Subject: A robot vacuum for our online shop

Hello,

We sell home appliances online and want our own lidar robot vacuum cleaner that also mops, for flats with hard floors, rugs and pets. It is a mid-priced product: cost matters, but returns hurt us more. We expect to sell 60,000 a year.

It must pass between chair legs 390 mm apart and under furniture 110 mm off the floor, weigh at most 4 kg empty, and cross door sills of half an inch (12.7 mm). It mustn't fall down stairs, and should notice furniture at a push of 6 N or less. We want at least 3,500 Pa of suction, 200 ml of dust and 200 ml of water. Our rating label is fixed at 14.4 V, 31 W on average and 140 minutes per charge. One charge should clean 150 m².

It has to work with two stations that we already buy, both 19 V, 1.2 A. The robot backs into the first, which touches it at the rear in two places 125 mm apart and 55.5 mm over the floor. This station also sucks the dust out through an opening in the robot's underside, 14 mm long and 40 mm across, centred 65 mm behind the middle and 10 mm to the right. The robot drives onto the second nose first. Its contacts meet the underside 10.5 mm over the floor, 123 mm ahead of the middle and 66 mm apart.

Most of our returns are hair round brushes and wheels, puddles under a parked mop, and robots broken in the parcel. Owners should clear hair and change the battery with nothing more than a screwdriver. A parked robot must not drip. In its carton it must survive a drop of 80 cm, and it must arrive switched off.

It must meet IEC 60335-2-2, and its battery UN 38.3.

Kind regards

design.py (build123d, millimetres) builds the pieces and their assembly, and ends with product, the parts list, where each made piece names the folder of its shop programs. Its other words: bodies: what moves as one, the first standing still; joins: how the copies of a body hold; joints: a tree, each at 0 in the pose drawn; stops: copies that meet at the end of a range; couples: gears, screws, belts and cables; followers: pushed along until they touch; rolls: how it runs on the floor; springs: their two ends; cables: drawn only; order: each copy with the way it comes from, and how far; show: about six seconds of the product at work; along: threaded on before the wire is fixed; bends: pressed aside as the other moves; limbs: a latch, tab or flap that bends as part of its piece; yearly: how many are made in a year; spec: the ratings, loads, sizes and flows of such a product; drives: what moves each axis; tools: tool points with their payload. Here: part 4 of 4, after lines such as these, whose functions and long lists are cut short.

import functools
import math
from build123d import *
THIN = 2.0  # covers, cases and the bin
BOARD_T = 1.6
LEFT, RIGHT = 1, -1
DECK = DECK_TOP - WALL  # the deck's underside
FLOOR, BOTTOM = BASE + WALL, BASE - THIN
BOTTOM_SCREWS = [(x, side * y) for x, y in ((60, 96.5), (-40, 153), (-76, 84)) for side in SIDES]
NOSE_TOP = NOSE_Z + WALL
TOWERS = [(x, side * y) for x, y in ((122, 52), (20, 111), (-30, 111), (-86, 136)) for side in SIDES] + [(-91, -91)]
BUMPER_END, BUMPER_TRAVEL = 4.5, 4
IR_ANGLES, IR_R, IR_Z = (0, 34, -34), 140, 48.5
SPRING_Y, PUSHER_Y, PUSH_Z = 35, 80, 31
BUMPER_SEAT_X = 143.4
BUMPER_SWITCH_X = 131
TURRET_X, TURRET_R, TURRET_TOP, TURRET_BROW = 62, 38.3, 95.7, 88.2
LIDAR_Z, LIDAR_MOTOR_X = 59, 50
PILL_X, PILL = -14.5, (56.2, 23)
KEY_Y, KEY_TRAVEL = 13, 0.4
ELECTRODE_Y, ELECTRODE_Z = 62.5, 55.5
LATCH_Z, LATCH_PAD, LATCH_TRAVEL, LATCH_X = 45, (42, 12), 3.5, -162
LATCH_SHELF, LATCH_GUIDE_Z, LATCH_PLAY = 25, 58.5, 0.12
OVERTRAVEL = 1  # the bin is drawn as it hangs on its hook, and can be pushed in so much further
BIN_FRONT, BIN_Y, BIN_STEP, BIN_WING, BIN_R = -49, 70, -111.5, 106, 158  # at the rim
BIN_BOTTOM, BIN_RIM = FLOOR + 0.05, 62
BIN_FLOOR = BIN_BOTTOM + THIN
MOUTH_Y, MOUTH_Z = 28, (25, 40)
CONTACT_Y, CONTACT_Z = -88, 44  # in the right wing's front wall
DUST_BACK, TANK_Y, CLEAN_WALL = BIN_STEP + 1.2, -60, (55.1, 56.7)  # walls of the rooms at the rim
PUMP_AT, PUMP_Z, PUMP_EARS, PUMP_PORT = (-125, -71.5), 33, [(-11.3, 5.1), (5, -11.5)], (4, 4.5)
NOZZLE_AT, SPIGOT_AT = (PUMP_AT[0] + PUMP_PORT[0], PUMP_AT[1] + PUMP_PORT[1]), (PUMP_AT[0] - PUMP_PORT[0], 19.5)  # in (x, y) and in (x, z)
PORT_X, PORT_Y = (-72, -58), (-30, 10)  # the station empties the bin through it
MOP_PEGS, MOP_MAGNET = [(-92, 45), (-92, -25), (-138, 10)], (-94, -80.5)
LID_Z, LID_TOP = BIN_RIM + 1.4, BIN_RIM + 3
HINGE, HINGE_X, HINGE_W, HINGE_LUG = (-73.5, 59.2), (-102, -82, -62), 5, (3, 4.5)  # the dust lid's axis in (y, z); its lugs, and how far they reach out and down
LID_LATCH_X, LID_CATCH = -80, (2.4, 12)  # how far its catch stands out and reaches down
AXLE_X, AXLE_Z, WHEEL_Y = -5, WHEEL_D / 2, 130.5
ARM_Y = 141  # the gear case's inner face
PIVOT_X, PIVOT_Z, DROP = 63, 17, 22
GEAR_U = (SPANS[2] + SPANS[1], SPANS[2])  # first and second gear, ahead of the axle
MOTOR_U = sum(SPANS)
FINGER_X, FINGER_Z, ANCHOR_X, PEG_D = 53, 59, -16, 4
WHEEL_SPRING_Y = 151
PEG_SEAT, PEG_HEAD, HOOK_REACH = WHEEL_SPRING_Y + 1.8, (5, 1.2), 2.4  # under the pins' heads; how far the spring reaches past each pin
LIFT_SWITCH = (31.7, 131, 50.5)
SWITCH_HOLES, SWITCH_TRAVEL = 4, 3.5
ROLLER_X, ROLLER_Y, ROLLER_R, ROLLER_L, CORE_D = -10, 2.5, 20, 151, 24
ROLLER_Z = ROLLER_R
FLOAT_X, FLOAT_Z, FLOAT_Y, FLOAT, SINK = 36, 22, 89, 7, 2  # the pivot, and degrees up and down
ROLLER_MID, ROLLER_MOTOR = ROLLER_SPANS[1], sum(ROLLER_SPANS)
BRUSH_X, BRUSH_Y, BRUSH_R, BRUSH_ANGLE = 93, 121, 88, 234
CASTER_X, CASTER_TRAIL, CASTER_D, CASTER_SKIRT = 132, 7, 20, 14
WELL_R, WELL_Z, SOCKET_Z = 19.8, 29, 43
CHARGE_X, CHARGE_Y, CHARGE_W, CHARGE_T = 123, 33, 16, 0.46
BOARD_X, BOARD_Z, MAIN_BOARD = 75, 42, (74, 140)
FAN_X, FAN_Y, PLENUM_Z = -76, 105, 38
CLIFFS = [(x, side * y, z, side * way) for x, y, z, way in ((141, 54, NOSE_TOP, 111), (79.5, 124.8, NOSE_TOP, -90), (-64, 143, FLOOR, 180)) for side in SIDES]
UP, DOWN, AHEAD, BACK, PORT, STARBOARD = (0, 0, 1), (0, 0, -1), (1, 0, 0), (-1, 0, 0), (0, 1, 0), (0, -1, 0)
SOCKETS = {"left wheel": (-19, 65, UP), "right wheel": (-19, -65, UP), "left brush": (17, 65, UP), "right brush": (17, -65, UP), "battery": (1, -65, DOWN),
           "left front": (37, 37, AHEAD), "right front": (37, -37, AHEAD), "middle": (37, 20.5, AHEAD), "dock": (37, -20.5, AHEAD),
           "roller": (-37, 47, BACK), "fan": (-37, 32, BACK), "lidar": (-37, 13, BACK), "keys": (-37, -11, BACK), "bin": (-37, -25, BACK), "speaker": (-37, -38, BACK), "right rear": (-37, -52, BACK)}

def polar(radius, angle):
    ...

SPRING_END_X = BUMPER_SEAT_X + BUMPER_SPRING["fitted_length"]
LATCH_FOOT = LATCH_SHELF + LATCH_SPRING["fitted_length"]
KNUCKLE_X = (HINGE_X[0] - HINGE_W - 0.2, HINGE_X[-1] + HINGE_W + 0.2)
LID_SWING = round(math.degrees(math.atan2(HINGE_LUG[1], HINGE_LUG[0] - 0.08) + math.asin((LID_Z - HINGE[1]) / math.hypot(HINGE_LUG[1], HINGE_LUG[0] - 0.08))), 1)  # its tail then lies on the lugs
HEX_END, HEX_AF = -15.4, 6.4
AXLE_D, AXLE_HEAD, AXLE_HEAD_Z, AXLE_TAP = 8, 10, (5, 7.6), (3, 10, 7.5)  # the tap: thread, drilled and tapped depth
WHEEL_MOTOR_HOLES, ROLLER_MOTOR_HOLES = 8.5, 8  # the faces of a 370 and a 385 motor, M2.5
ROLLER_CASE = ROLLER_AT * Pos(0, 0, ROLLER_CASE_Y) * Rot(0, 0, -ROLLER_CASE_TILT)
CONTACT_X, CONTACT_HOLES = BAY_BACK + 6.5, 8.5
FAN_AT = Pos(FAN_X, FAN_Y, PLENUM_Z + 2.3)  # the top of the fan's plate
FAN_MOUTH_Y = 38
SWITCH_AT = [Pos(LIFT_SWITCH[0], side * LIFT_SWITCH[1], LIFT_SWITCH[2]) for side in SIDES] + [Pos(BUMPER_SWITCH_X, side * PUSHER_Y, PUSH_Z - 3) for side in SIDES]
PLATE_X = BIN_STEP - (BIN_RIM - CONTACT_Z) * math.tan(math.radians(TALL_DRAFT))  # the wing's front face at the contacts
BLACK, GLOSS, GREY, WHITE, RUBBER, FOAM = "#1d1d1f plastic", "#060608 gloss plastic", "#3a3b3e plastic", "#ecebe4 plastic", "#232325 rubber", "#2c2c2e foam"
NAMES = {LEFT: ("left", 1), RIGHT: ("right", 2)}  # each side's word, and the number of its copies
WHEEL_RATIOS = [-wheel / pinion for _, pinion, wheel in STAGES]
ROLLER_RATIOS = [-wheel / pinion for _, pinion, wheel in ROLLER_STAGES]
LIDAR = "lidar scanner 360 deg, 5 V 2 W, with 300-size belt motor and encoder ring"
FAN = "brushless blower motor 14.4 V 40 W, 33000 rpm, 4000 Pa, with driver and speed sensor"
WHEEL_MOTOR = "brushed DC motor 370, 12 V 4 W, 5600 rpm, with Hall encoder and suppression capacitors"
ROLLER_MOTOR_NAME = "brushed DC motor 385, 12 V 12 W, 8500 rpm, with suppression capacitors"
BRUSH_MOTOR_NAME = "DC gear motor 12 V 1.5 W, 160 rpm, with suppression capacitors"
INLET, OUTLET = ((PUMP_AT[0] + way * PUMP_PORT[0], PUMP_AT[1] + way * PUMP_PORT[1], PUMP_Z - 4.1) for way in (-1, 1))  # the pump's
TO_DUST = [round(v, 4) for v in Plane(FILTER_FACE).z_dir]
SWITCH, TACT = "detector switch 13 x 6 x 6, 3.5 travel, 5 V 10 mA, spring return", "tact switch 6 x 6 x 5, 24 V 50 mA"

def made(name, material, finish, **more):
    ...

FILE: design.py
def bought(name, what, finish=None, material=None, grams=None, **more):
    return name, {"bought": what, **{k: v for k, v in dict(finish=finish, material=material, grams=grams).items() if v}, **more}


def tapped(pitch_radius):
    return [{"male": False, "d": 2.5, "pitch": 0.45, "from": [0, way * pitch_radius, 0], "to": [0, way * pitch_radius, -4]} for way in (-1, 1)]


def copies(name, first, last=None):
    return [f"{name}-{k}" for k in range(first, (last or first) + 1)]


def share(name, n, each):
    """The copies of a piece that belong to side n, which has so many."""
    return copies(name, each * (n - 1) + 1, each * n)


def put(names, way=None, travel=30, **more):
    return {"put": [names] if isinstance(names, str) else names, **({"from": list(way), "travel": travel} if way else {}), **more}


def joint(name, kind, on, at, axis, span=None, **more):
    return {"name": name, "type": kind, "on": on, "moves": name, "at": list(at), "axis": list(axis), **({"range": list(span)} if span else {}), **more}


def socket(name):
    """Where a lead ends in its plug on the main board, and the way that it runs there."""
    x, y, way = SOCKETS[name]
    return "chassis", (BOARD_X + x - way[0], y, BOARD_Z + {UP: BOARD_T + 7.5, DOWN: -7.5}.get(way, BOARD_T + 2.8)), [-v for v in way]


def run(d, colour, body, way, points, end, off=0):
    """A core that leaves its first point that way; points between are on the body that it ends on. It lies off to one side of them."""
    line = [Vector(p) for p in (*points, end[1])]
    ways = [Vector(way), *((p - a).normalized() + (b - p).normalized() for a, p, b in zip(line, line[1:], line[2:])), Vector(end[2])]
    aside, through = Vector(PORT if end[2][0] else AHEAD), []
    for k, (at, heading) in reversed(list(enumerate(zip(line, (w.normalized() for w in ways))))):
        aside = (aside - heading * aside.dot(heading)).normalized()
        through.insert(0, [end[0] if k else body, [round(v, 2) for v in at + aside * off], [round(v, 3) for v in heading]])
    return {"d": d, "finish": f"{colour} plastic", "through": through}


def lead(d, colour, *route):
    return [run(d, colour, *route, off=0.55 * d), run(d, "black", *route, off=-0.55 * d)]


def tubing(*points):
    """Silicone tube 3 x 2 in the bin, by places and the ways that it runs there."""
    return {"d": 3, "finish": "clear plastic", "through": [["bin", list(at), [round(v, 3) for v in Vector(way).normalized()]] for at, way in points]}


def electrode_lead(colour, side, round_tank):
    """From its contact out through the dry room's wall, and round the tank to the electrode on that side."""
    x, z = SPIGOT_AT
    out = [(PLATE_X - 3.4, CONTACT_Y - 3 + side, CONTACT_Z), (-119.5, -90.5, 41), (-124, -86, 31), (x + 1, -82, 23.5), (x, -86.5, z - 0.7 * side), (x - 0.5, -92, z - 0.7 * side), (-131.5, -95, 26), (-134.5, -88, 36)]
    return run(1.2, colour, "bin", BACK, [*out, *round_tank, (-148, side * ELECTRODE_Y, 50)], ("bin", (-155.6, side * ELECTRODE_Y, ELECTRODE_Z), BACK))


def wheel_steps(side):
    word, n = NAMES[side]
    out, inward = (0, side, 0), (0, -side, 0)
    arm, cover = f"{word.title()} wheel arm-1", f"{word.title()} wheel cover-1"
    rings = lambda k: [f"Wheel bearing outer ring-{k}", f"Wheel bearing inner ring-{k}"]
    return [
        {"group": f"{word} tyred wheel", "steps": [put(f"Wheel hub-{n}"), put(f"Tyre-{n}", in_place="poured")]},  # injected round the hub
        {"group": f"{word} gearbox", "steps": [
            put(arm), put(rings(2 * n - 1), out), put(rings(2 * n), inward), put(share("Gear pin", n, 2), out), put([f"Wheel motor-{n}", f"Wheel motor rotor-{n}"], inward),
            put(share("Wheel motor screw", n, 2), out), put(f"Wheel pinion-{n}", out), put(f"Output gear-{n}", out), put(f"Wheel axle-{n}", out, 40), put(f"First gear-{n}", out), put(f"Second gear-{n}", out),
            put(f"Arm lid-{n}", out), put(share("Arm screw", n, 4), out), put(f"@{word} tyred wheel", inward, 40), put(f"Wheel screw-{n}", inward)]},
        {"group": f"{word} wheel module", "steps": [
            put(cover), put([f"Lift switch-{n}", f"Lift switch plunger-{n}"], UP), put(share("Switch screw", n, 2), UP),
            put(f"@{word} gearbox", path=[[0, 0, -70]]), put(f"Pivot pin-{n}", inward, 40), put([f"Finger pin-{n}", f"Anchor pin-{n}"], out, 40), put(f"Wheel spring-{n}", out)]},
        {"group": f"{word} side brush", "steps": [put(share("Bristle tuft", n, 3)), put(f"Side brush hub-{n}", UP)]},  # injected round the tufts
    ]


def wheel_bodies(side):
    word, n = NAMES[side]
    return {
        f"{word} arm": [f"{word.title()} wheel arm-1", f"Arm lid-{n}", f"Finger pin-{n}", f"Wheel motor-{n}", *share("Arm screw", n, 4), *share("Wheel motor screw", n, 2), *share("Gear pin", n, 2), *share("Wheel bearing outer ring", n, 2)],
        f"{word} wheel": [f"Output gear-{n}", f"Wheel axle-{n}", f"Wheel hub-{n}", f"Tyre-{n}", f"Wheel screw-{n}", *share("Wheel bearing inner ring", n, 2)],
        f"{word} second gear": [f"Second gear-{n}"],
        f"{word} first gear": [f"First gear-{n}"],
        f"{word} rotor": [f"Wheel motor rotor-{n}", f"Wheel pinion-{n}"],
        f"{word} brush": [f"Side brush shaft-{n}", f"Side brush hub-{n}", f"Brush screw-{n}", *share("Bristle tuft", n, 3)],
        f"{word} lift plunger": [f"Lift switch plunger-{n}"],
        f"{word} bumper plunger": [f"Bumper switch plunger-{n}"],
        f"{word} key": [f"Key-{n}", f"Key switch button-{n}"],
    }

def wheel_joints(side):
    word, n = NAMES[side]
    on_arm = lambda u: (AXLE_X + u, side * (ARM_Y + 5), AXLE_Z)
    return [
        joint(f"{word} arm", "hinge", "chassis", (PIVOT_X, side * WHEEL_Y, PIVOT_Z), STARBOARD, (0, DROP), lifted=True),  # the robot's weight holds it at its upper stop
        joint(f"{word} wheel", "hinge", f"{word} arm", (AXLE_X, side * WHEEL_Y, AXLE_Z), PORT),
        joint(f"{word} second gear", "hinge", f"{word} arm", on_arm(GEAR_U[1]), PORT),
        joint(f"{word} first gear", "hinge", f"{word} arm", on_arm(GEAR_U[0]), PORT),
        joint(f"{word} rotor", "hinge", f"{word} arm", on_arm(MOTOR_U), PORT),
        joint(f"{word} brush", "hinge", "chassis", (BRUSH_X, side * BRUSH_Y, 20), (0, 0, -side)),
        joint(f"{word} lift plunger", "slide", "chassis", SWITCH_AT[n - 1].position + (2, 0, 3), BACK, (0, SWITCH_TRAVEL)),
        joint(f"{word} bumper plunger", "slide", "chassis", SWITCH_AT[n + 1].position + (2, 0, 3), BACK, (0, SWITCH_TRAVEL)),
        joint(f"{word} key", "slide", "chassis", (PILL_X, side * KEY_Y, DECK), DOWN, (0, KEY_TRAVEL), holds_by=[f"Key switch-{n}", f"Key switch button-{n}"]),  # the switch's dome lifts it again
    ]


def side_leads(side):
    word, _ = NAMES[side]
    flip = lambda *points: [(x, side * y, z) for x, y, z in points]
    return [
        *lead(1.6, "red", f"{word} arm", (0, -side, 0), flip((AXLE_X + MOTOR_U + 9.2, 104.4, AXLE_Z), (56, 92, 42), (56, 86, 56), (56, 74, 63)), socket(f"{word} wheel")),
        *lead(1, "blue", "chassis", UP, flip((*LIFT_SWITCH[:2], LIFT_SWITCH[2] + 6.1), (32.6, 128.5, 61.4), (35, 121, 62.8), (40, 110, 62.6), (49, 90, 61.5), (52, 73, 62)), socket(f"{word} wheel")),
        *lead(1.2, "red", "chassis", UP, flip((90, 86, 44.1), (91, 83, 55), (92, 73, 61)), socket(f"{word} brush")),
        *lead(1.2, "yellow", "chassis", UP, flip((141, 54, NOSE_TOP + 12.1), (139, 50, 43), (128, 40, 48)), socket(f"{word} front")),
        *lead(1, "blue", "chassis", UP, flip((BUMPER_SWITCH_X, PUSHER_Y, 34.1), (136, 70, 42), (134, 50, 47), (124, 40, 46.5)), socket(f"{word} front")),
        *lead(1.2, "orange", "chassis", UP, flip((111.6, 75.3, IR_Z + 7.2), (114, 71, 61), (123, 63, 60), (131, 55, 55), (131, 45, 49.5), (123, 37, 46.5)), socket(f"{word} front")),
        *lead(1.2, "yellow", "chassis", UP, flip((*CLIFFS[2][:2], NOSE_TOP + 12.1), (80, 121, 42), (82, 108, 52), (92, 96, 60), (106, 85, 63), (126, 67, 63), (135, 55, 56), (133, 43, 50), (123, 35, 46.5)), socket(f"{word} front")),
    ]


product = {
    "name": "Lidar robot vacuum cleaner and mop",
    "yearly": 60000,
    "pieces": dict([
        made("Chassis", "ABS V0", BLACK), made("Top shell", "ABS", BLACK), made("Top plate", "PC", GLOSS),
        made("Turret guard", "PC-ABS", BLACK), made("Cap disc", "aluminium 5052-H32", "#47474b anodised aluminium"),
        made("Key bezel", "ABS", BLACK), made("Key", "ABS", "#2a2a2c plastic"),
        made("Bumper", "ABS", BLACK), made("Infrared window", "PC", GLOSS), made("Bumper rib", "rubber EPDM", RUBBER), made("Bumper retainer", "ABS", BLACK),
        made("Bumper spring", "stainless steel 304", "stainless steel"), made("Wheel spring", "spring steel", "zinc steel"), made("Latch spring", "stainless steel 304", "stainless steel"),
        made("Left wheel cover", "ABS", BLACK), made("Right wheel cover", "ABS", BLACK), made("Left wheel arm", "ABS", BLACK), made("Right wheel arm", "ABS", BLACK), made("Arm lid", "ABS", BLACK),
        made("Wheel pinion", "acetal (POM)", WHITE), made("First gear", "acetal (POM)", WHITE), made("Second gear", "acetal (POM)", WHITE), made("Output gear", "acetal (POM)", WHITE),
        made("Wheel axle", "cold-heading steel C10C", "zinc steel", threads=[{"male": False, "d": AXLE_TAP[0], "pitch": 0.5, "from": [0, 0, HEX_END], "to": [0, 0, HEX_END + AXLE_TAP[2]]}]),
        *(made(f"{use} pin", "cold-heading steel C10C", "zinc steel") for use in ("Finger", "Anchor", "Caster")),
        made("Wheel hub", "ABS", BLACK), made("Tyre", "TPU", "#2b2d33 rubber"),
        made("Caster fork", "acetal (POM)", BLACK), made("Caster roller", "PA6", GREY), made("Caster stem", "cold-heading steel C10C", "zinc steel"),
        made("Side brush hub", "PP", "#a9a9a9 plastic"),
        made("Roller hood", "ABS", BLACK), made("Bellows", "silicone", RUBBER), made("Roller guard", "ABS", GREY), made("Guard lip", "rubber EPDM", RUBBER), made("Pivot cap", "acetal (POM)", WHITE),
        made("Roller core", "ABS", GREY), made("Roller blade", "rubber NBR", "#77797d rubber"), made("Drive plug", "ABS", GREY), made("Idle plug", "ABS", GREY), made("Idle cap", "acetal (POM)", WHITE),
        made("Roller gear case", "PA6", BLACK), made("Roller gear lid", "PA6", BLACK),
        made("Roller pinion", "acetal (POM)", WHITE), made("Roller gear", "acetal (POM)", WHITE), made("Roller socket gear", "acetal (POM)", WHITE),
        made("Fan plate", "ABS", BLACK), made("Fan seal", "foam", FOAM), made("Outlet seal", "foam", FOAM), made("Muffler", "foam", FOAM),
        made("Main board", "FR4", "green"), made("Key board", "FR4", "green"), made("Infrared board", "FR4", "green"),
        made("Bottom cover", "ABS", BLACK), made("Battery cover", "ABS V0", BLACK), made("Battery foam", "foam", FOAM), made("Charge plate", "brass C260", "nickel"),
        made("Counterweight", "mild steel S235", "zinc steel"),
        made("Bin", "PC", "clear"), made("Bin wall", "ABS", BLACK), made("Electrode holder", "ABS", BLACK), made("Electrode", "zinc", "nickel"), made("Bin latch", "acetal (POM)", BLACK),
        made("Tank lid", "PC", GREY), made("Fill plug", "silicone", "#77797d rubber"), made("Dust lid", "PC", "clear"), made("Lid gasket", "foam", FOAM),
        made("Inlet flap", "rubber NBR", RUBBER), made("Emptying flap", "rubber NBR", RUBBER), made("Filter sponge", "foam", FOAM), made("Filter gasket", "foam", FOAM),
        made("Mop holder", "ABS", BLACK), made("Mop pad", "fabric", "#8b8f96 fabric"),
        *(bought(f"{use} screw", "TAPPING 2.9x9.5") for use in ("Shell", "Lidar", "Cover", "Brush motor", "Battery", "Bottom", "Bin")),
        *(bought(f"{use} screw", "TAPPING 2.2x6.5") for use in ("Turret", "Key board", "Infrared", "Reset", "Retainer", "Brush", "Roller case", "Board", "Cliff", "Pump")),
        *(bought(f"{use} screw", "TAPPING 2.2x9.5") for use in ("Arm", "Pivot cap", "Roller lid")),
        *(bought(f"{use} screw", "TAPPING 2.2x13") for use in ("Switch", "Fan", "Contact")),
        *(bought(f"{use} motor screw", "ISO7045 M2.5x5") for use in ("Wheel", "Roller")), bought("Wheel screw", "ISO7045 M3x8"),  # all with a thread-locking patch
        bought("Pivot pin", "ISO2338 3x30"), bought("Gear pin", "ISO2338 2x14"), bought("Roller gear pin", "ISO2338 2.5x14"),
        bought("Idle pin", "grooved pin ISO 8745, 3 x 10", "zinc steel", "steel", 0.55),  # its grooved half sits in the plug
        bought("Grip ring", "round wire snap ring 4.6 x 0.4", "stainless steel", "stainless spring steel 301", 0.01, flexible=True),
        bought("Hinge pin", "stainless hinge pin 2 x 55, headed and knurled", "stainless steel", "stainless steel 304", 1.4),
        bought("Mop sensor", "Hall switch module 3.3 V 3 mA", BLACK, "PBT-GF30", 0.5), bought("Mop magnet", "neodymium disc magnet 6 x 2", "nickel", "steel", 0.4),
        bought("Fan spacer", "flanged spacer sleeve 4 x 2.3 x 4.5, flange 7 x 0.5", "brass", "brass C260", 0.47),
        bought("Mop sleeve", "EPDM rubber sleeve 6.6 x 3.6 x 8", RUBBER, "rubber EPDM", 0.2),
        bought("Wheel bearing outer ring", "BEARING 688"), bought("Wheel bearing inner ring", "BEARING 688"), bought("Idle bearing outer ring", "BEARING 683"), bought("Idle bearing inner ring", "BEARING 683"),
        bought("Wheel motor", WHEEL_MOTOR, "zinc steel", "steel", 44, threads=tapped(WHEEL_MOTOR_HOLES)), bought("Wheel motor rotor", WHEEL_MOTOR, "copper", "steel", 18),
        bought("Roller motor", ROLLER_MOTOR_NAME, "zinc steel", "steel", 60, threads=tapped(ROLLER_MOTOR_HOLES)), bought("Roller motor rotor", ROLLER_MOTOR_NAME, "copper", "steel", 28),
        bought("Side brush motor", BRUSH_MOTOR_NAME, WHITE, "acetal (POM)", 52), bought("Side brush shaft", BRUSH_MOTOR_NAME, WHITE, "acetal (POM)", 3),
        bought("Lidar base", LIDAR, BLACK, "PC-ABS", 105), bought("Lidar head", LIDAR, "#303032 plastic", "PC-ABS", 65),
        bought("Lidar motor pulley", LIDAR, WHITE, "acetal (POM)", 7), bought("Lidar belt", "round belt 1.5 x 205", RUBBER, "rubber NBR", 0.5),
        bought("Fan housing", FAN, BLACK, "PBT-GF30", 120), bought("Fan impeller", FAN, GREY, "PBT-GF30", 40), bought("Fan grommet", "damping grommet 5.4 x 1.6", RUBBER, "rubber EPDM", 0.2),
        *(bought(f"{use} switch", SWITCH, BLACK, "PA6", 1) for use in ("Lift", "Bumper")), *(bought(f"{use} switch plunger", SWITCH, "red plastic", "acetal (POM)", 0.1) for use in ("Lift", "Bumper")),
        bought("Key switch", TACT, BLACK, "PA6", 0.3), bought("Key switch button", TACT, GREY, "PA6", 0.05), bought("Reset switch", "right-angle tact switch on a carrier, 12 V 50 mA", BLACK, "PA6", 1),
        bought("Cliff sensor", "infrared cliff sensor module 3.3 V 20 mA", GLOSS, "PC", 4), bought("Speaker", "speaker 28 mm 8 ohm 1 W", BLACK, "steel", 10),
        bought("Contact block", "spring contact connector, 4 pins 2 A, 4 mm stroke", BLACK, "PBT-GF30", 2), bought("Contact plate", "contact pad connector, 4 pads 2 A", "gold", "PBT-GF30", 1),
        bought("Battery", "lithium-ion pack 4S2P 18650, 14.4 V 5.2 Ah, with protection board and thermistor", "#2f6fc0 plastic", "PVC", 400),
        bought("Water pump", "peristaltic pump 5 V 0.6 W, 5 ml/min", WHITE, "PP", 16),
        bought("HEPA filter", "HEPA filter cassette 120 x 46 x 12", "white", "ABS", 18), bought("Mesh filter", "mesh pre-filter 114 x 40", GREY, "PA6", 3),
        bought("Bristle tuft", "nylon bristle bundle 3.6 x 2 x 72", "#7c7c7c plastic", "PA6", 0.4, flexible=True), bought("Bristle row", "nylon strip brush with dovetail back, 24 tufts, 150 long", "#1b1b1b plastic", "PA6", 3),
        bought("Mop tape", "hook-and-loop tape 16 x 100", BLACK, "fabric", 1),
    ]),
    "bodies": {
        "chassis": ["Chassis-1"],
        **wheel_bodies(LEFT), **wheel_bodies(RIGHT),
        "caster swivel": ["Caster fork-1", "Caster stem-1", "Grip ring-1", "Caster pin-1"],
        "caster roller": ["Caster roller-1"],
        "roller float": ["Roller hood-1", "Roller guard-1", "Guard lip-1", "Idle cap-1", "Idle bearing outer ring-1", "Roller gear case-1", "Roller gear lid-1", "Roller motor-1", "Roller gear pin-1",
                         *copies("Roller lid screw", 1, 3), *copies("Roller case screw", 1, 2), *copies("Roller motor screw", 1, 2)],
        "roller": ["Roller core-1", "Drive plug-1", "Idle plug-1", "Idle pin-1", "Idle bearing inner ring-1", "Roller socket gear-1", *copies("Roller blade", 1, 3), *copies("Bristle row", 1, 3)],
        "roller gear": ["Roller gear-1"],
        "roller rotor": ["Roller motor rotor-1", "Roller pinion-1"],
        "lidar": ["Lidar head-1"],
        "lidar rotor": ["Lidar motor pulley-1"],
        "fan": ["Fan impeller-1"],
        "bumper": ["Bumper-1", "Infrared window-1", "Bumper rib-1", "Bumper retainer-1", *copies("Retainer screw", 1, 6), *copies("Bumper spring", 1, 2)],
        "bin": ["Bin-1", "Bin wall-1", "Latch spring-1", "Tank lid-1", "Fill plug-1", "Inlet flap-1", "Emptying flap-1", "HEPA filter-1", "Filter gasket-1", "Filter sponge-1", "Mesh filter-1", "Water pump-1",
                "Contact plate-1", "Mop holder-1", "Mop magnet-1", "Mop pad-1", *copies("Mop sleeve", 1, 3), *copies("Bin screw", 1, 4), *(c for name in ("Electrode holder", "Electrode", "Pump screw", "Mop tape") for c in copies(name, 1, 2))],
        "latch": ["Bin latch-1"],
        "dust lid": ["Dust lid-1", "Lid gasket-1", "Hinge pin-1"],
    },
    "joins": [
        ["Top plate-1", "Top shell-1", "glue"], ["Cap disc-1", "Turret guard-1", "glue"], ["Key bezel-1", "Top shell-1", "glue"],
        ["Infrared window-1", "Bumper-1", "glue"], ["Bumper rib-1", "Bumper-1", "glue"],
        *(join for word, n in NAMES.values() for join in (
            *([f"{use} pin-{n}", f"{word.title()} wheel cover-1", "press"] for use in ("Pivot", "Anchor")), [f"Wheel pinion-{n}", f"Wheel motor rotor-{n}", "press"], [f"Tyre-{n}", f"Wheel hub-{n}", "overmould"],
            *([c, f"{word.title()} wheel arm-1", "press"] for c in [f"Finger pin-{n}"] + share("Gear pin", n, 2) + share("Wheel bearing outer ring", n, 2)),
            *([f"Side brush hub-{n}", c, "overmould"] for c in share("Bristle tuft", n, 3)),
            [f"Key switch-{n}", "Key board-1", "solder"], [f"Charge plate-{n}", "Chassis-1", "glue"], [f"Counterweight-{n}", "Chassis-1", "glue"], [f"Bumper spring-{n}", "Bumper-1", "press"],
            [f"Electrode holder-{n}", "Bin wall-1", "glue"], [f"Electrode-{n}", f"Electrode holder-{n}", "glue"], [f"Mop tape-{n}", "Mop holder-1", "glue"], [f"Mop tape-{n}", "Mop pad-1", "sew"])),
        ["Caster stem-1", "Caster fork-1", "press"], ["Caster pin-1", "Caster fork-1", "press"], ["Grip ring-1", "Caster stem-1", "snap"],
        ["Bellows-1", "Chassis-1", "press"], ["Roller guard-1", "Roller hood-1", "snap"], ["Guard lip-1", "Roller guard-1", "glue"],
        ["Drive plug-1", "Roller core-1", "glue"], ["Idle plug-1", "Roller core-1", "glue"], ["Mop sensor-1", "Chassis-1", "glue"], ["Mop magnet-1", "Mop holder-1", "glue"],
        ["Idle pin-1", "Idle plug-1", "press"], ["Idle bearing inner ring-1", "Idle pin-1", "press"], ["Idle bearing outer ring-1", "Idle cap-1", "press"],
        ["Roller pinion-1", "Roller motor rotor-1", "press"], ["Roller gear pin-1", "Roller gear case-1", "press"],
        ["Fan seal-1", "Fan plate-1", "glue"], ["Muffler-1", "Fan housing-1", "glue"], ["Muffler-2", "Muffler-1", "glue"], ["Outlet seal-1", "Chassis-1", "glue"], ["Speaker-1", "Chassis-1", "glue"], ["Battery foam-1", "Chassis-1", "glue"],
        ["Tank lid-1", "Bin-1", "weld"], ["Fill plug-1", "Tank lid-1", "press"], ["Hinge pin-1", "Dust lid-1", "press"], ["Lid gasket-1", "Dust lid-1", "glue"],
        ["Inlet flap-1", "Bin-1", "glue"], ["Emptying flap-1", "Bin-1", "glue"], ["Contact plate-1", "Bin-1", "glue"], ["Filter gasket-1", "HEPA filter-1", "glue"],
        *(join for c in copies("Mop sleeve", 1, 3) for join in ([c, "Mop holder-1", "glue"], [c, "Bin-1", "press"])),
    ],
    "joints": [
        *wheel_joints(LEFT), *wheel_joints(RIGHT),
        joint("caster swivel", "hinge", "chassis", (CASTER_X, 0, WELL_Z), UP),
        joint("caster roller", "hinge", "caster swivel", (CASTER_X - CASTER_TRAIL, 0, CASTER_D / 2), PORT),
        joint("roller float", "hinge", "chassis", (FLOAT_X, 0, FLOAT_Z), PORT, (-SINK, FLOAT), lifted=True, holds_by="load"),  # it lies on the floor by its own weight, and follows it
        joint("roller", "hinge", "roller float", (ROLLER_X, 0, ROLLER_Z), PORT),
        joint("roller gear", "hinge", "roller float", (ROLLER_CASE * Pos(ROLLER_MID, 0, 6)).position, PORT),
        joint("roller rotor", "hinge", "roller float", (ROLLER_CASE * Pos(ROLLER_MOTOR, 0)).position, PORT),
        joint("lidar", "hinge", "chassis", (TURRET_X, 0, 68), UP),
        joint("lidar rotor", "hinge", "chassis", (TURRET_X + LIDAR_MOTOR_X, 0, LIDAR_Z), UP),
        joint("fan", "hinge", "chassis", FAN_AT.position + (0, 0, 20), UP),
        joint("bumper", "slide", "chassis", (160, 0, 40), BACK, (0, BUMPER_TRAVEL)),  # struck on one side, it also yaws and trips one switch only
        joint("bin", "slide", "chassis", (-80, 0, BIN_BOTTOM), BACK, (-OVERTRAVEL, 130), comes_out=True, after={"latch": LATCH_TRAVEL}),
        joint("latch", "slide", "bin", (LATCH_X, 0, LATCH_Z), DOWN, (0, LATCH_TRAVEL)),
        joint("dust lid", "hinge", "bin", (KNUCKLE_X[0], *HINGE), AHEAD, (0, LID_SWING), after={"latch": LATCH_TRAVEL, "bin": 130, "lid latch": 5}, holds_by=["Dust lid-1", "Bin-1"]),
    ],
    "limbs": [
        {"name": "inlet flap", "of": "Inlet flap-1", "box": [[-40, 20, -1], [40, MOUTH_Z[1] + 1, 2]], "at": [BIN_FRONT - THIN - 0.47, 0, MOUTH_Z[1] + 1], "axis": [0, 1, 0], "range": [0, 60]},
        {"name": "emptying flap", "of": "Emptying flap-1", "box": [[-80, -40, -1], [PORT_X[1], 20, 3]], "at": [PORT_X[1], 0, BIN_BOTTOM - 1], "axis": [0, -1, 0], "range": [0, 35]},
        {"name": "lid latch", "of": "Dust lid-1", "box": [[LID_LATCH_X - 10, BIN_Y + 1, 40], [LID_LATCH_X + 10, BIN_Y + 5, LID_Z - 1]], "at": [LID_LATCH_X, BIN_Y + 3.2, LID_Z - 1], "axis": [1, 0, 0], "range": [0, 5]},
    ],
    "stops": [
        *({"joint": f"{word} arm", "at": at, "between": [copy, f"{word.title()} wheel cover-1"]} for word, n in NAMES.values() for at, copy in ((0, f"{word.title()} wheel arm-1"), (DROP, f"Finger pin-{n}"))),
        *({"joint": f"{word} {use.lower()} plunger", "at": at, "between": [f"{use} switch plunger-{n}", f"{use} switch-{n}"]} for word, n in NAMES.values() for use in ("Lift", "Bumper") for at in (0, SWITCH_TRAVEL)),
        *({"joint": f"{word} key", "at": at, "between": [f"Key switch button-{n}", f"Key switch-{n}"]} for word, n in NAMES.values() for at in (0, KEY_TRAVEL)),
        {"joint": "roller float", "at": -SINK, "between": ["Roller hood-1", "Chassis-1"]}, {"joint": "roller float", "at": FLOAT, "between": ["Roller hood-1", "Top shell-1"]},
        *({"joint": "bumper", "at": at, "between": ["Bumper retainer-1", "Chassis-1"]} for at in (0, BUMPER_TRAVEL)),
        *({"joint": "latch", "at": at, "between": ["Bin latch-1", "Bin wall-1"]} for at in (0, LATCH_TRAVEL)),
        {"joint": "bin", "at": -OVERTRAVEL, "between": ["Bin-1", "Chassis-1"]},
        {"joint": "dust lid", "at": LID_SWING, "between": ["Dust lid-1", "Bin-1"]},
    ],
    "couples": [
        *(couple for word, n in NAMES.values() for couple in (
            {"follows": f"{word} second gear", "drive": f"{word} wheel", "ratio": WHEEL_RATIOS[2], "between": [f"Second gear-{n}", f"Output gear-{n}"]},
            {"follows": f"{word} first gear", "drive": f"{word} second gear", "ratio": WHEEL_RATIOS[1], "between": [f"First gear-{n}", f"Second gear-{n}"]},
            {"follows": f"{word} rotor", "drive": f"{word} first gear", "ratio": WHEEL_RATIOS[0], "between": [f"Wheel pinion-{n}", f"First gear-{n}"]})),
        {"follows": "roller gear", "drive": "roller", "ratio": ROLLER_RATIOS[1], "between": ["Roller gear-1", "Roller socket gear-1"]},
        {"follows": "roller rotor", "drive": "roller gear", "ratio": ROLLER_RATIOS[0], "between": ["Roller pinion-1", "Roller gear-1"]},
        {"follows": "lidar rotor", "drive": "lidar", "between": ["Lidar motor pulley-1", "Lidar head-1"], "belt": "Lidar belt-1"},
    ],
    "followers": [follower for word, n in NAMES.values() for follower in (
        {"joint": f"{word} lift plunger", "between": [f"Lift switch plunger-{n}", f"Finger pin-{n}"], "toward": -1},
        {"joint": f"{word} bumper plunger", "between": [f"Bumper switch plunger-{n}", "Bumper-1"], "toward": -1})],
    "bends": [["Bellows-1", "Roller hood-1"], ["Bellows-1", "Bin-1"]],  # its cuff is stretched behind the duct's bead, and goes with it
    "springs": [
        *({"copy": f"Wheel spring-{n}", "from": ["chassis", [ANCHOR_X - HOOK_REACH, side * WHEEL_SPRING_Y, FINGER_Z]], "to": [f"{word} arm", [FINGER_X + HOOK_REACH, side * WHEEL_SPRING_Y, FINGER_Z]]} for side, (word, n) in NAMES.items()),
        *({"copy": f"Bumper spring-{n}", "from": ["chassis", [BUMPER_SEAT_X, side * SPRING_Y, PUSH_Z]], "to": ["bumper", [SPRING_END_X, side * SPRING_Y, PUSH_Z]]} for side, (_, n) in NAMES.items()),
        {"copy": "Latch spring-1", "from": ["bin", [LATCH_X, 0, LATCH_SHELF]], "to": ["latch", [LATCH_X, 0, LATCH_FOOT]]},
    ],
    "rolls": {"along": [1, 0, 0], "wheels": [["left wheel", "Tyre-1"], ["right wheel", "Tyre-2"], ["caster roller", "Caster roller-1"]]},
    "drives": [
        *({"joint": f"{word} wheel", "by": [f"Wheel motor-{n}", f"Wheel motor rotor-{n}"], "rated": 0.15, "peak": 0.62, "speed": 530} for word, n in NAMES.values()),
        *({"joint": f"{word} brush", "by": [f"Side brush motor-{n}", f"Side brush shaft-{n}"], "rated": 0.04, "peak": 0.1, "speed": 960} for word, n in NAMES.values()),
        {"joint": "roller", "by": ["Roller motor-1", "Roller motor rotor-1"], "rated": 0.06, "peak": 0.18, "speed": 7200},
        {"joint": "lidar", "by": ["Lidar base-1", "Lidar motor pulley-1"], "rated": 0.003, "peak": 0.008, "speed": 1872},
        {"joint": "fan", "by": ["Fan housing-1", "Fan impeller-1"], "rated": 0.0085, "peak": 0.015, "speed": 198000},
    ],
    "tools": [{"on": "Bin-1", "at": [-115, 0, 40], "payload_kg": 0.4}],  # a full tank and dust room
    # Rails, all on the main board:
    #   DOCK   19 V 1.2 A from the charge plates or the rear electrodes, through a fuse, and a diode each, to the charger and the 5 V converter
    #   CELL   14.4 V, the pack behind its 6.3 A fuse; only the charger and the main switch hang on it, so the charge ends
    #   VBAT   CELL behind the main switch, which the power key closes and the controller holds; 2.3 A mean, 5 A with all motors loaded
    #   5 V    2 A, step-down from VBAT or DOCK, whichever is higher: mapping processor, speaker; switched for the lidar; fused for the pump
    #   3.3 V  0.4 A, from 5 V: controller, gyro, encoders, infrared pairs, keys
    # Loads, their drivers or inputs, and their leads:
    #   wheel motors       a bridge each, 0.7 A peak; encoder and lift switch on inputs    left wheel, right wheel
    #   side brushes       a low-side switch and diode each, 0.4 A                         left brush, right brush
    #   roller             low-side switch and diode, 2.5 A peak                           roller
    #   fan                its own driver on VBAT, 2.8 A; speed command and signal         fan (with the left rear cliff sensor)
    #   lidar              5 V and serial data; low-side switch for its motor              lidar
    #   pump, electrodes   low-side switch; DOCK; through the bin's four contacts          bin
    #   bin, mop fitted    the pump's winding on an input; Hall switch on an input         bin, right rear
    #   infrared, cliff    emitters on one switch, receivers on analogue inputs            left front, right front, middle, right rear
    #   bumper, reset      inputs with pull-ups                                            left front, right front, right rear
    #   keys, speaker      inputs; class-D amplifier                                       keys, speaker
    # The lidar sees all round, and guides the robot along walls and backward onto its station.
    # The 12 V motors run on pulsed VBAT. There is no emergency stop: a key, a lift switch, the bumper or a cliff sensor stops the drives.
    "cables": [
        *side_leads(LEFT), *side_leads(RIGHT),
        *(run(1.6, colour, "chassis", (1, -1, 0), [(45, -64.6, 20), (54, -69, 20), (66, -68.5, 20), (73.5, -66.5, 24)], socket("battery"), off) for colour, off in (("red", -2.5), ("black", 2.5))),
        run(1.4, "red", "chassis", STARBOARD, [(115.2, CHARGE_Y - 2.6, 15.6), (115.4, 24, 17.5), (115.8, 20, 25), (116.5, 17, 35), (120, 9, 39.5), (123, -6, 39.5), (124, -17, 43)], socket("dock")),
        run(1.4, "black", "chassis", PORT, [(115.2, 2.6 - CHARGE_Y, 15.6), (115.4, -24, 17.5), (115.8, -20, 25), (117, -19, 34), (123, -20, 40), (122, -21.5, 45.5)], socket("dock")),
        *lead(1.2, "orange", "chassis", UP, [(134.6, 0, IR_Z + 7.2), (134.6, 6, 62), (133, 17, 60), (130, 21, 52), (123, 20.5, 46.6)], socket("middle")),
        *lead(1.5, "red", "roller float", STARBOARD, [(12, 50.9, 47), (13.5, 43, 47), (21, 40, 47), (29, 45, 46.5)], socket("roller")),
        # Only the next two leads go to the top shell; their loops let it be held 130 above the chassis while they are plugged in
        *lead(1.4, "yellow", "chassis", BACK, [(30.9, 0, 57), (10, 0, 56), (-12, 1, 56), (-26, 7, 56), (-28, 20, 56), (-18, 30, 56), (-2, 30, 56), (8, 21, 54), (24, 13, 47.5)], socket("lidar")),
        *lead(1.2, "white", "chassis", AHEAD, [(-1.4, -11, 58.2), (8, -14, 57.5), (12, -26, 57), (2, -39, 57), (-16, -39, 56.5), (-27, -28, 56), (-26, -14, 55), (-12, -6, 54), (5, -6, 53), (22, -11, 48)], socket("keys")),
        *lead(1.6, "red", "chassis", AHEAD, [(-58.9, 98, 66), (-42, 90, 62), (-24, 66, 56), (-6, 44, 54), (18, 33, 48)], socket("fan")),
        *lead(1.2, "dark grey", "chassis", UP, [(-60, 143, FLOOR + 12.1), (-53, 139, 33), (-47.5, 126, 33), (-46, 110, 35), (-40, 90, 49), (-24, 61, 54), (-6, 40, 53), (18, 29, 48)], socket("fan")),
        *lead(1.4, "green", "chassis", UP, [(CONTACT_X, CONTACT_Y, CONTACT_Z + 3.1), (-99, -84, 54), (-85, -82, 52), (-55, -80, 51), (-36, -64, 53), (-12, -46, 53.5), (18, -27, 48)], socket("bin")),
        *lead(1, "white", "chassis", UP, [(-70, -108, FLOOR + 7.1), (-60, -98, 42), (-35, -80, 53), (0, -68, 54), (20, -42, 48)], socket("speaker")),
        *lead(1.2, "dark grey", "chassis", UP, [(-60, -143, FLOOR + 12.1), (-56, -128, 40), (-45, -100, 50), (-5, -78, 53), (20, -55, 48)], socket("right rear")),
        *lead(1, "dark grey", "chassis", (0.32, 0.95, 0), [(-50, -142.9, 53.3), (-50, -125, 55), (-42, -100, 54), (-5, -75, 56), (20, -53, 49)], socket("right rear")),
        *lead(1, "blue", "chassis", UP, [(*MOP_MAGNET, FLOOR + 3.1), (-90, -81, 30), (-75, -87, 40), (-50, -90, 48), (-5, -72, 52.5), (20, -50, 48)], socket("right rear")),
        # In the bin: the pump's lead, the electrodes' leads, and the water's tubes
        *lead(1, "red", "bin", BACK, [(PLATE_X - 3.4, CONTACT_Y + 3, CONTACT_Z), (-120, -85, 46.5), (-123, -84, 52), (-124.5, -81.5, 56)], ("bin", (PUMP_AT[0], PUMP_AT[1] - 6.1, PUMP_Z + 24), PORT)),
        electrode_lead("red", RIGHT, [(-143, -73, 43)]),
        electrode_lead("black", LEFT, [(*polar(BIN_R + 1.4, angle), LATCH_Z - 2) for angle in range(206, 160, -8)]),
        tubing(((SPIGOT_AT[0], TANK_Y - 6.6, SPIGOT_AT[1]), STARBOARD), (INLET, UP)),
        tubing((OUTLET, DOWN), ((*NOZZLE_AT, BIN_FLOOR + 4.1), DOWN)),
    ],
    "order": [
        *wheel_steps(LEFT), *wheel_steps(RIGHT),
        {"group": "caster", "steps": [put("Caster fork-1"), put("Caster stem-1", DOWN, 45), put("Caster roller-1", DOWN), put("Caster pin-1", PORT, 40), put("Grip ring-1", UP)]},
        {"group": "idle end", "steps": [put("Idle cap-1"), put(["Idle bearing outer ring-1", "Idle bearing inner ring-1"], PORT)]},
        {"group": "brush roller", "steps": [
            put("Roller core-1"), put("Drive plug-1", PORT), put(copies("Roller blade", 1, 3), STARBOARD, 160), put(copies("Bristle row", 1, 3), STARBOARD, 160),
            put("Idle plug-1", STARBOARD), put("Idle pin-1", STARBOARD), put("@idle end", STARBOARD)]},
        {"group": "roller drive motor", "steps": [put(["Roller motor-1", "Roller motor rotor-1"]), put("Roller pinion-1", PORT)]},
        {"group": "roller gearbox", "steps": [
            put("Roller gear case-1"), put("Roller gear pin-1", PORT), put("@roller drive motor", STARBOARD), put(copies("Roller motor screw", 1, 2), PORT),
            put("Roller socket gear-1", PORT), put("Roller gear-1", PORT), put("Roller gear lid-1", PORT), put(copies("Roller lid screw", 1, 3), PORT)]},
        {"group": "roller unit", "steps": [put("Roller hood-1"), put("@roller gearbox", PORT, 60), put(copies("Roller case screw", 1, 2), PORT), put("Bellows-1", BACK)]},
        {"group": "guard", "steps": [put("Roller guard-1"), put("Guard lip-1", DOWN)]},
        {"group": "blower", "steps": [put(["Fan housing-1", "Fan impeller-1"]), put(copies("Fan grommet", 1, 3), UP), put(copies("Fan spacer", 1, 3), UP), put("Muffler-1", PORT), put("Muffler-2", PORT)]},
        {"group": "key panel", "steps": [put("Key board-1"), *(put([f"Key switch-{n}", f"Key switch button-{n}"], UP) for n in (1, 2))]},
        {"group": "scanner", "steps": [put(["Lidar base-1", "Lidar head-1", "Lidar motor pulley-1"]), put("Lidar belt-1", in_place="wound")]},  # stretched over both pulleys
        {"group": "top", "steps": [
            put("Top shell-1"), put("Turret guard-1", DOWN, 90), put(copies("Turret screw", 1, 4), DOWN, 60), put("Cap disc-1", UP), put("@scanner", DOWN, 90), put(copies("Lidar screw", 1, 4), DOWN, 60),
            put("Key bezel-1", DOWN, 70), put("Key-1", DOWN, 70), put("Key-2", DOWN, 70), put("@key panel", DOWN, 60), put(copies("Key board screw", 1, 2), DOWN, 60)]},
        {"group": "bumper with window", "steps": [put("Bumper-1"), put(["Infrared window-1", "Bumper rib-1"], AHEAD, 160), put(copies("Bumper spring", 1, 2), BACK)]},
        {"group": "sprung latch", "steps": [put("Bin latch-1"), put("Latch spring-1", DOWN)]},
        {"group": "outer wall", "steps": [put("Bin wall-1"), put(copies("Electrode holder", 1, 2), AHEAD, 60), put(copies("Electrode", 1, 2), AHEAD, 60), put("@sprung latch", AHEAD, 60)]},
        {"group": "sealed lid", "steps": [put("Dust lid-1"), put("Lid gasket-1", DOWN)]},
        {"group": "filters", "steps": [put("HEPA filter-1"), put("Filter gasket-1", [-v for v in TO_DUST]), put("Filter sponge-1", TO_DUST), put("Mesh filter-1", TO_DUST)]},
        {"group": "mop", "steps": [put("Mop holder-1"), put("Mop magnet-1", UP), put(copies("Mop sleeve", 1, 3), UP), put(copies("Mop tape", 1, 2), DOWN), put("Mop pad-1", DOWN)]},
        {"group": "bin and tank", "steps": [
            put("Bin-1"), put("Contact plate-1", path=[[-4, 0, 0], [0, 0, 40]]), put("Water pump-1", UP, 50), put(copies("Pump screw", 1, 2), UP, 50), put("Tank lid-1", UP), put("Fill plug-1", UP),
            put("@outer wall", BACK, 60), put(copies("Bin screw", 1, 4), AHEAD, 80), put("Inlet flap-1", path=[[-6, 0, 0], [0, 0, 50]]), put("Emptying flap-1", DOWN),
            put("@filters", UP, 55), put("@sealed lid", path=[[0, 0.85, 0], [0, 0, 30]]), put("Hinge pin-1", AHEAD, 60)]},

        put("Chassis-1"), put(copies("Charge plate", 1, 2), DOWN), put(copies("Cliff sensor", 1, len(CLIFFS)), UP, 50), put(copies("Cliff screw", 1, len(CLIFFS)), UP, 50),
        *(put([f"Bumper switch-{n}", f"Bumper switch plunger-{n}"], UP, 50) for n in (1, 2)), put(copies("Switch screw", 5, 8), UP, 50),
        put(["Speaker-1", "Mop sensor-1", *copies("Counterweight", 1, 2)], UP, 50), put("Contact block-1", UP, 50), put(copies("Contact screw", 1, 2), UP, 50),
        put("Reset switch-1", UP), put("Reset screw-1", UP),
        put("@left wheel module", UP, 70), put("@right wheel module", UP, 70), put(copies("Cover screw", 1, 6), UP, 60),
        *(put([f"Side brush motor-{n}", f"Side brush shaft-{n}"], UP, 70) for n in (1, 2)), put(copies("Brush motor screw", 1, 4), UP, 60),
        put("@roller unit", UP, 70), put(copies("Pivot cap", 1, 2), UP, 60), put(copies("Pivot cap screw", 1, 2), UP, 60),
        put("Fan plate-1", UP, 40), put("Fan seal-1", UP, 40), put("Outlet seal-1", path=[[0, -8, 0], [0, 0, 60]]), put("@blower", UP, 40), put(copies("Fan screw", 1, 3), UP, 40),
        put("Main board-1", UP, 40), put(copies("Board screw", 1, 6), UP, 40), put(copies("Infrared board", 1, 3), UP), put(copies("Infrared screw", 1, 6), UP),
        put("@bin and tank", BACK, 130), put("@top", UP, 70), put(copies("Shell screw", 1, len(TOWERS)), DOWN, 70),
        put("@bumper with window", AHEAD, 175), put("Bumper retainer-1", DOWN), put(copies("Retainer screw", 1, 6), DOWN), put("Top plate-1", UP),
        put("Bottom cover-1", DOWN), put(copies("Bottom screw", 1, len(BOTTOM_SCREWS)), DOWN), put("Battery foam-1", DOWN, 40), put("Battery-1", DOWN, 40), put("Battery cover-1", DOWN), put(copies("Battery screw", 1, 2), DOWN),
        put("@caster", DOWN, 50), put("@brush roller", path=[[0, -4.8, 0], [0, 0, -45]]), put("@guard", DOWN), put("@left side brush", DOWN), put("@right side brush", DOWN), put(copies("Brush screw", 1, 2), DOWN), put("@mop", DOWN),
    ],
    "show": [
        {"move": {"left key": KEY_TRAVEL}, "seconds": 0.2},
        {"move": {"left key": 0, "lidar": 360, "fan": 720, "inlet flap": 45}, "seconds": 0.6},
        {"move": {"roll": 300, "left brush": 900, "right brush": 900, "roller": 2160, "lidar": 1800, "fan": 4320}, "seconds": 2.2, "steady": True},
        {"move": {"bumper": BUMPER_TRAVEL, "roller float": FLOAT / 2, "left brush": 1020, "right brush": 1020, "roller": 2460, "lidar": 2000, "fan": 4800}, "seconds": 0.3},
        {"move": {"roll": 120, "bumper": 0, "roller float": 0, "caster swivel": 180, "left brush": 1620, "right brush": 1620, "roller": 3960, "lidar": 3000, "fan": 7200}, "seconds": 1.5, "steady": True},
        {"move": {"inlet flap": 0, "latch": LATCH_TRAVEL}, "seconds": 0.3},
        {"move": {"bin": 90}, "seconds": 0.8},
        {"move": {"bin": 0}, "seconds": 0.6},
        {"move": {"latch": 0}, "seconds": 0.2},
    ],
    "spec": {"size": [None, None, TURRET_TOP], "grams": 3500, "volts": 14.4, "watts": 31, "run_hours": 2.33,
             "flows": [{"of": "air", "in": [ROLLER_X - 14, 0, 4.4], "out": [FAN_X + 21, FAN_Y + FAN_MOUTH_Y + 9, PLENUM_Z + 11], "open": {"inlet flap": 60}}]},
}
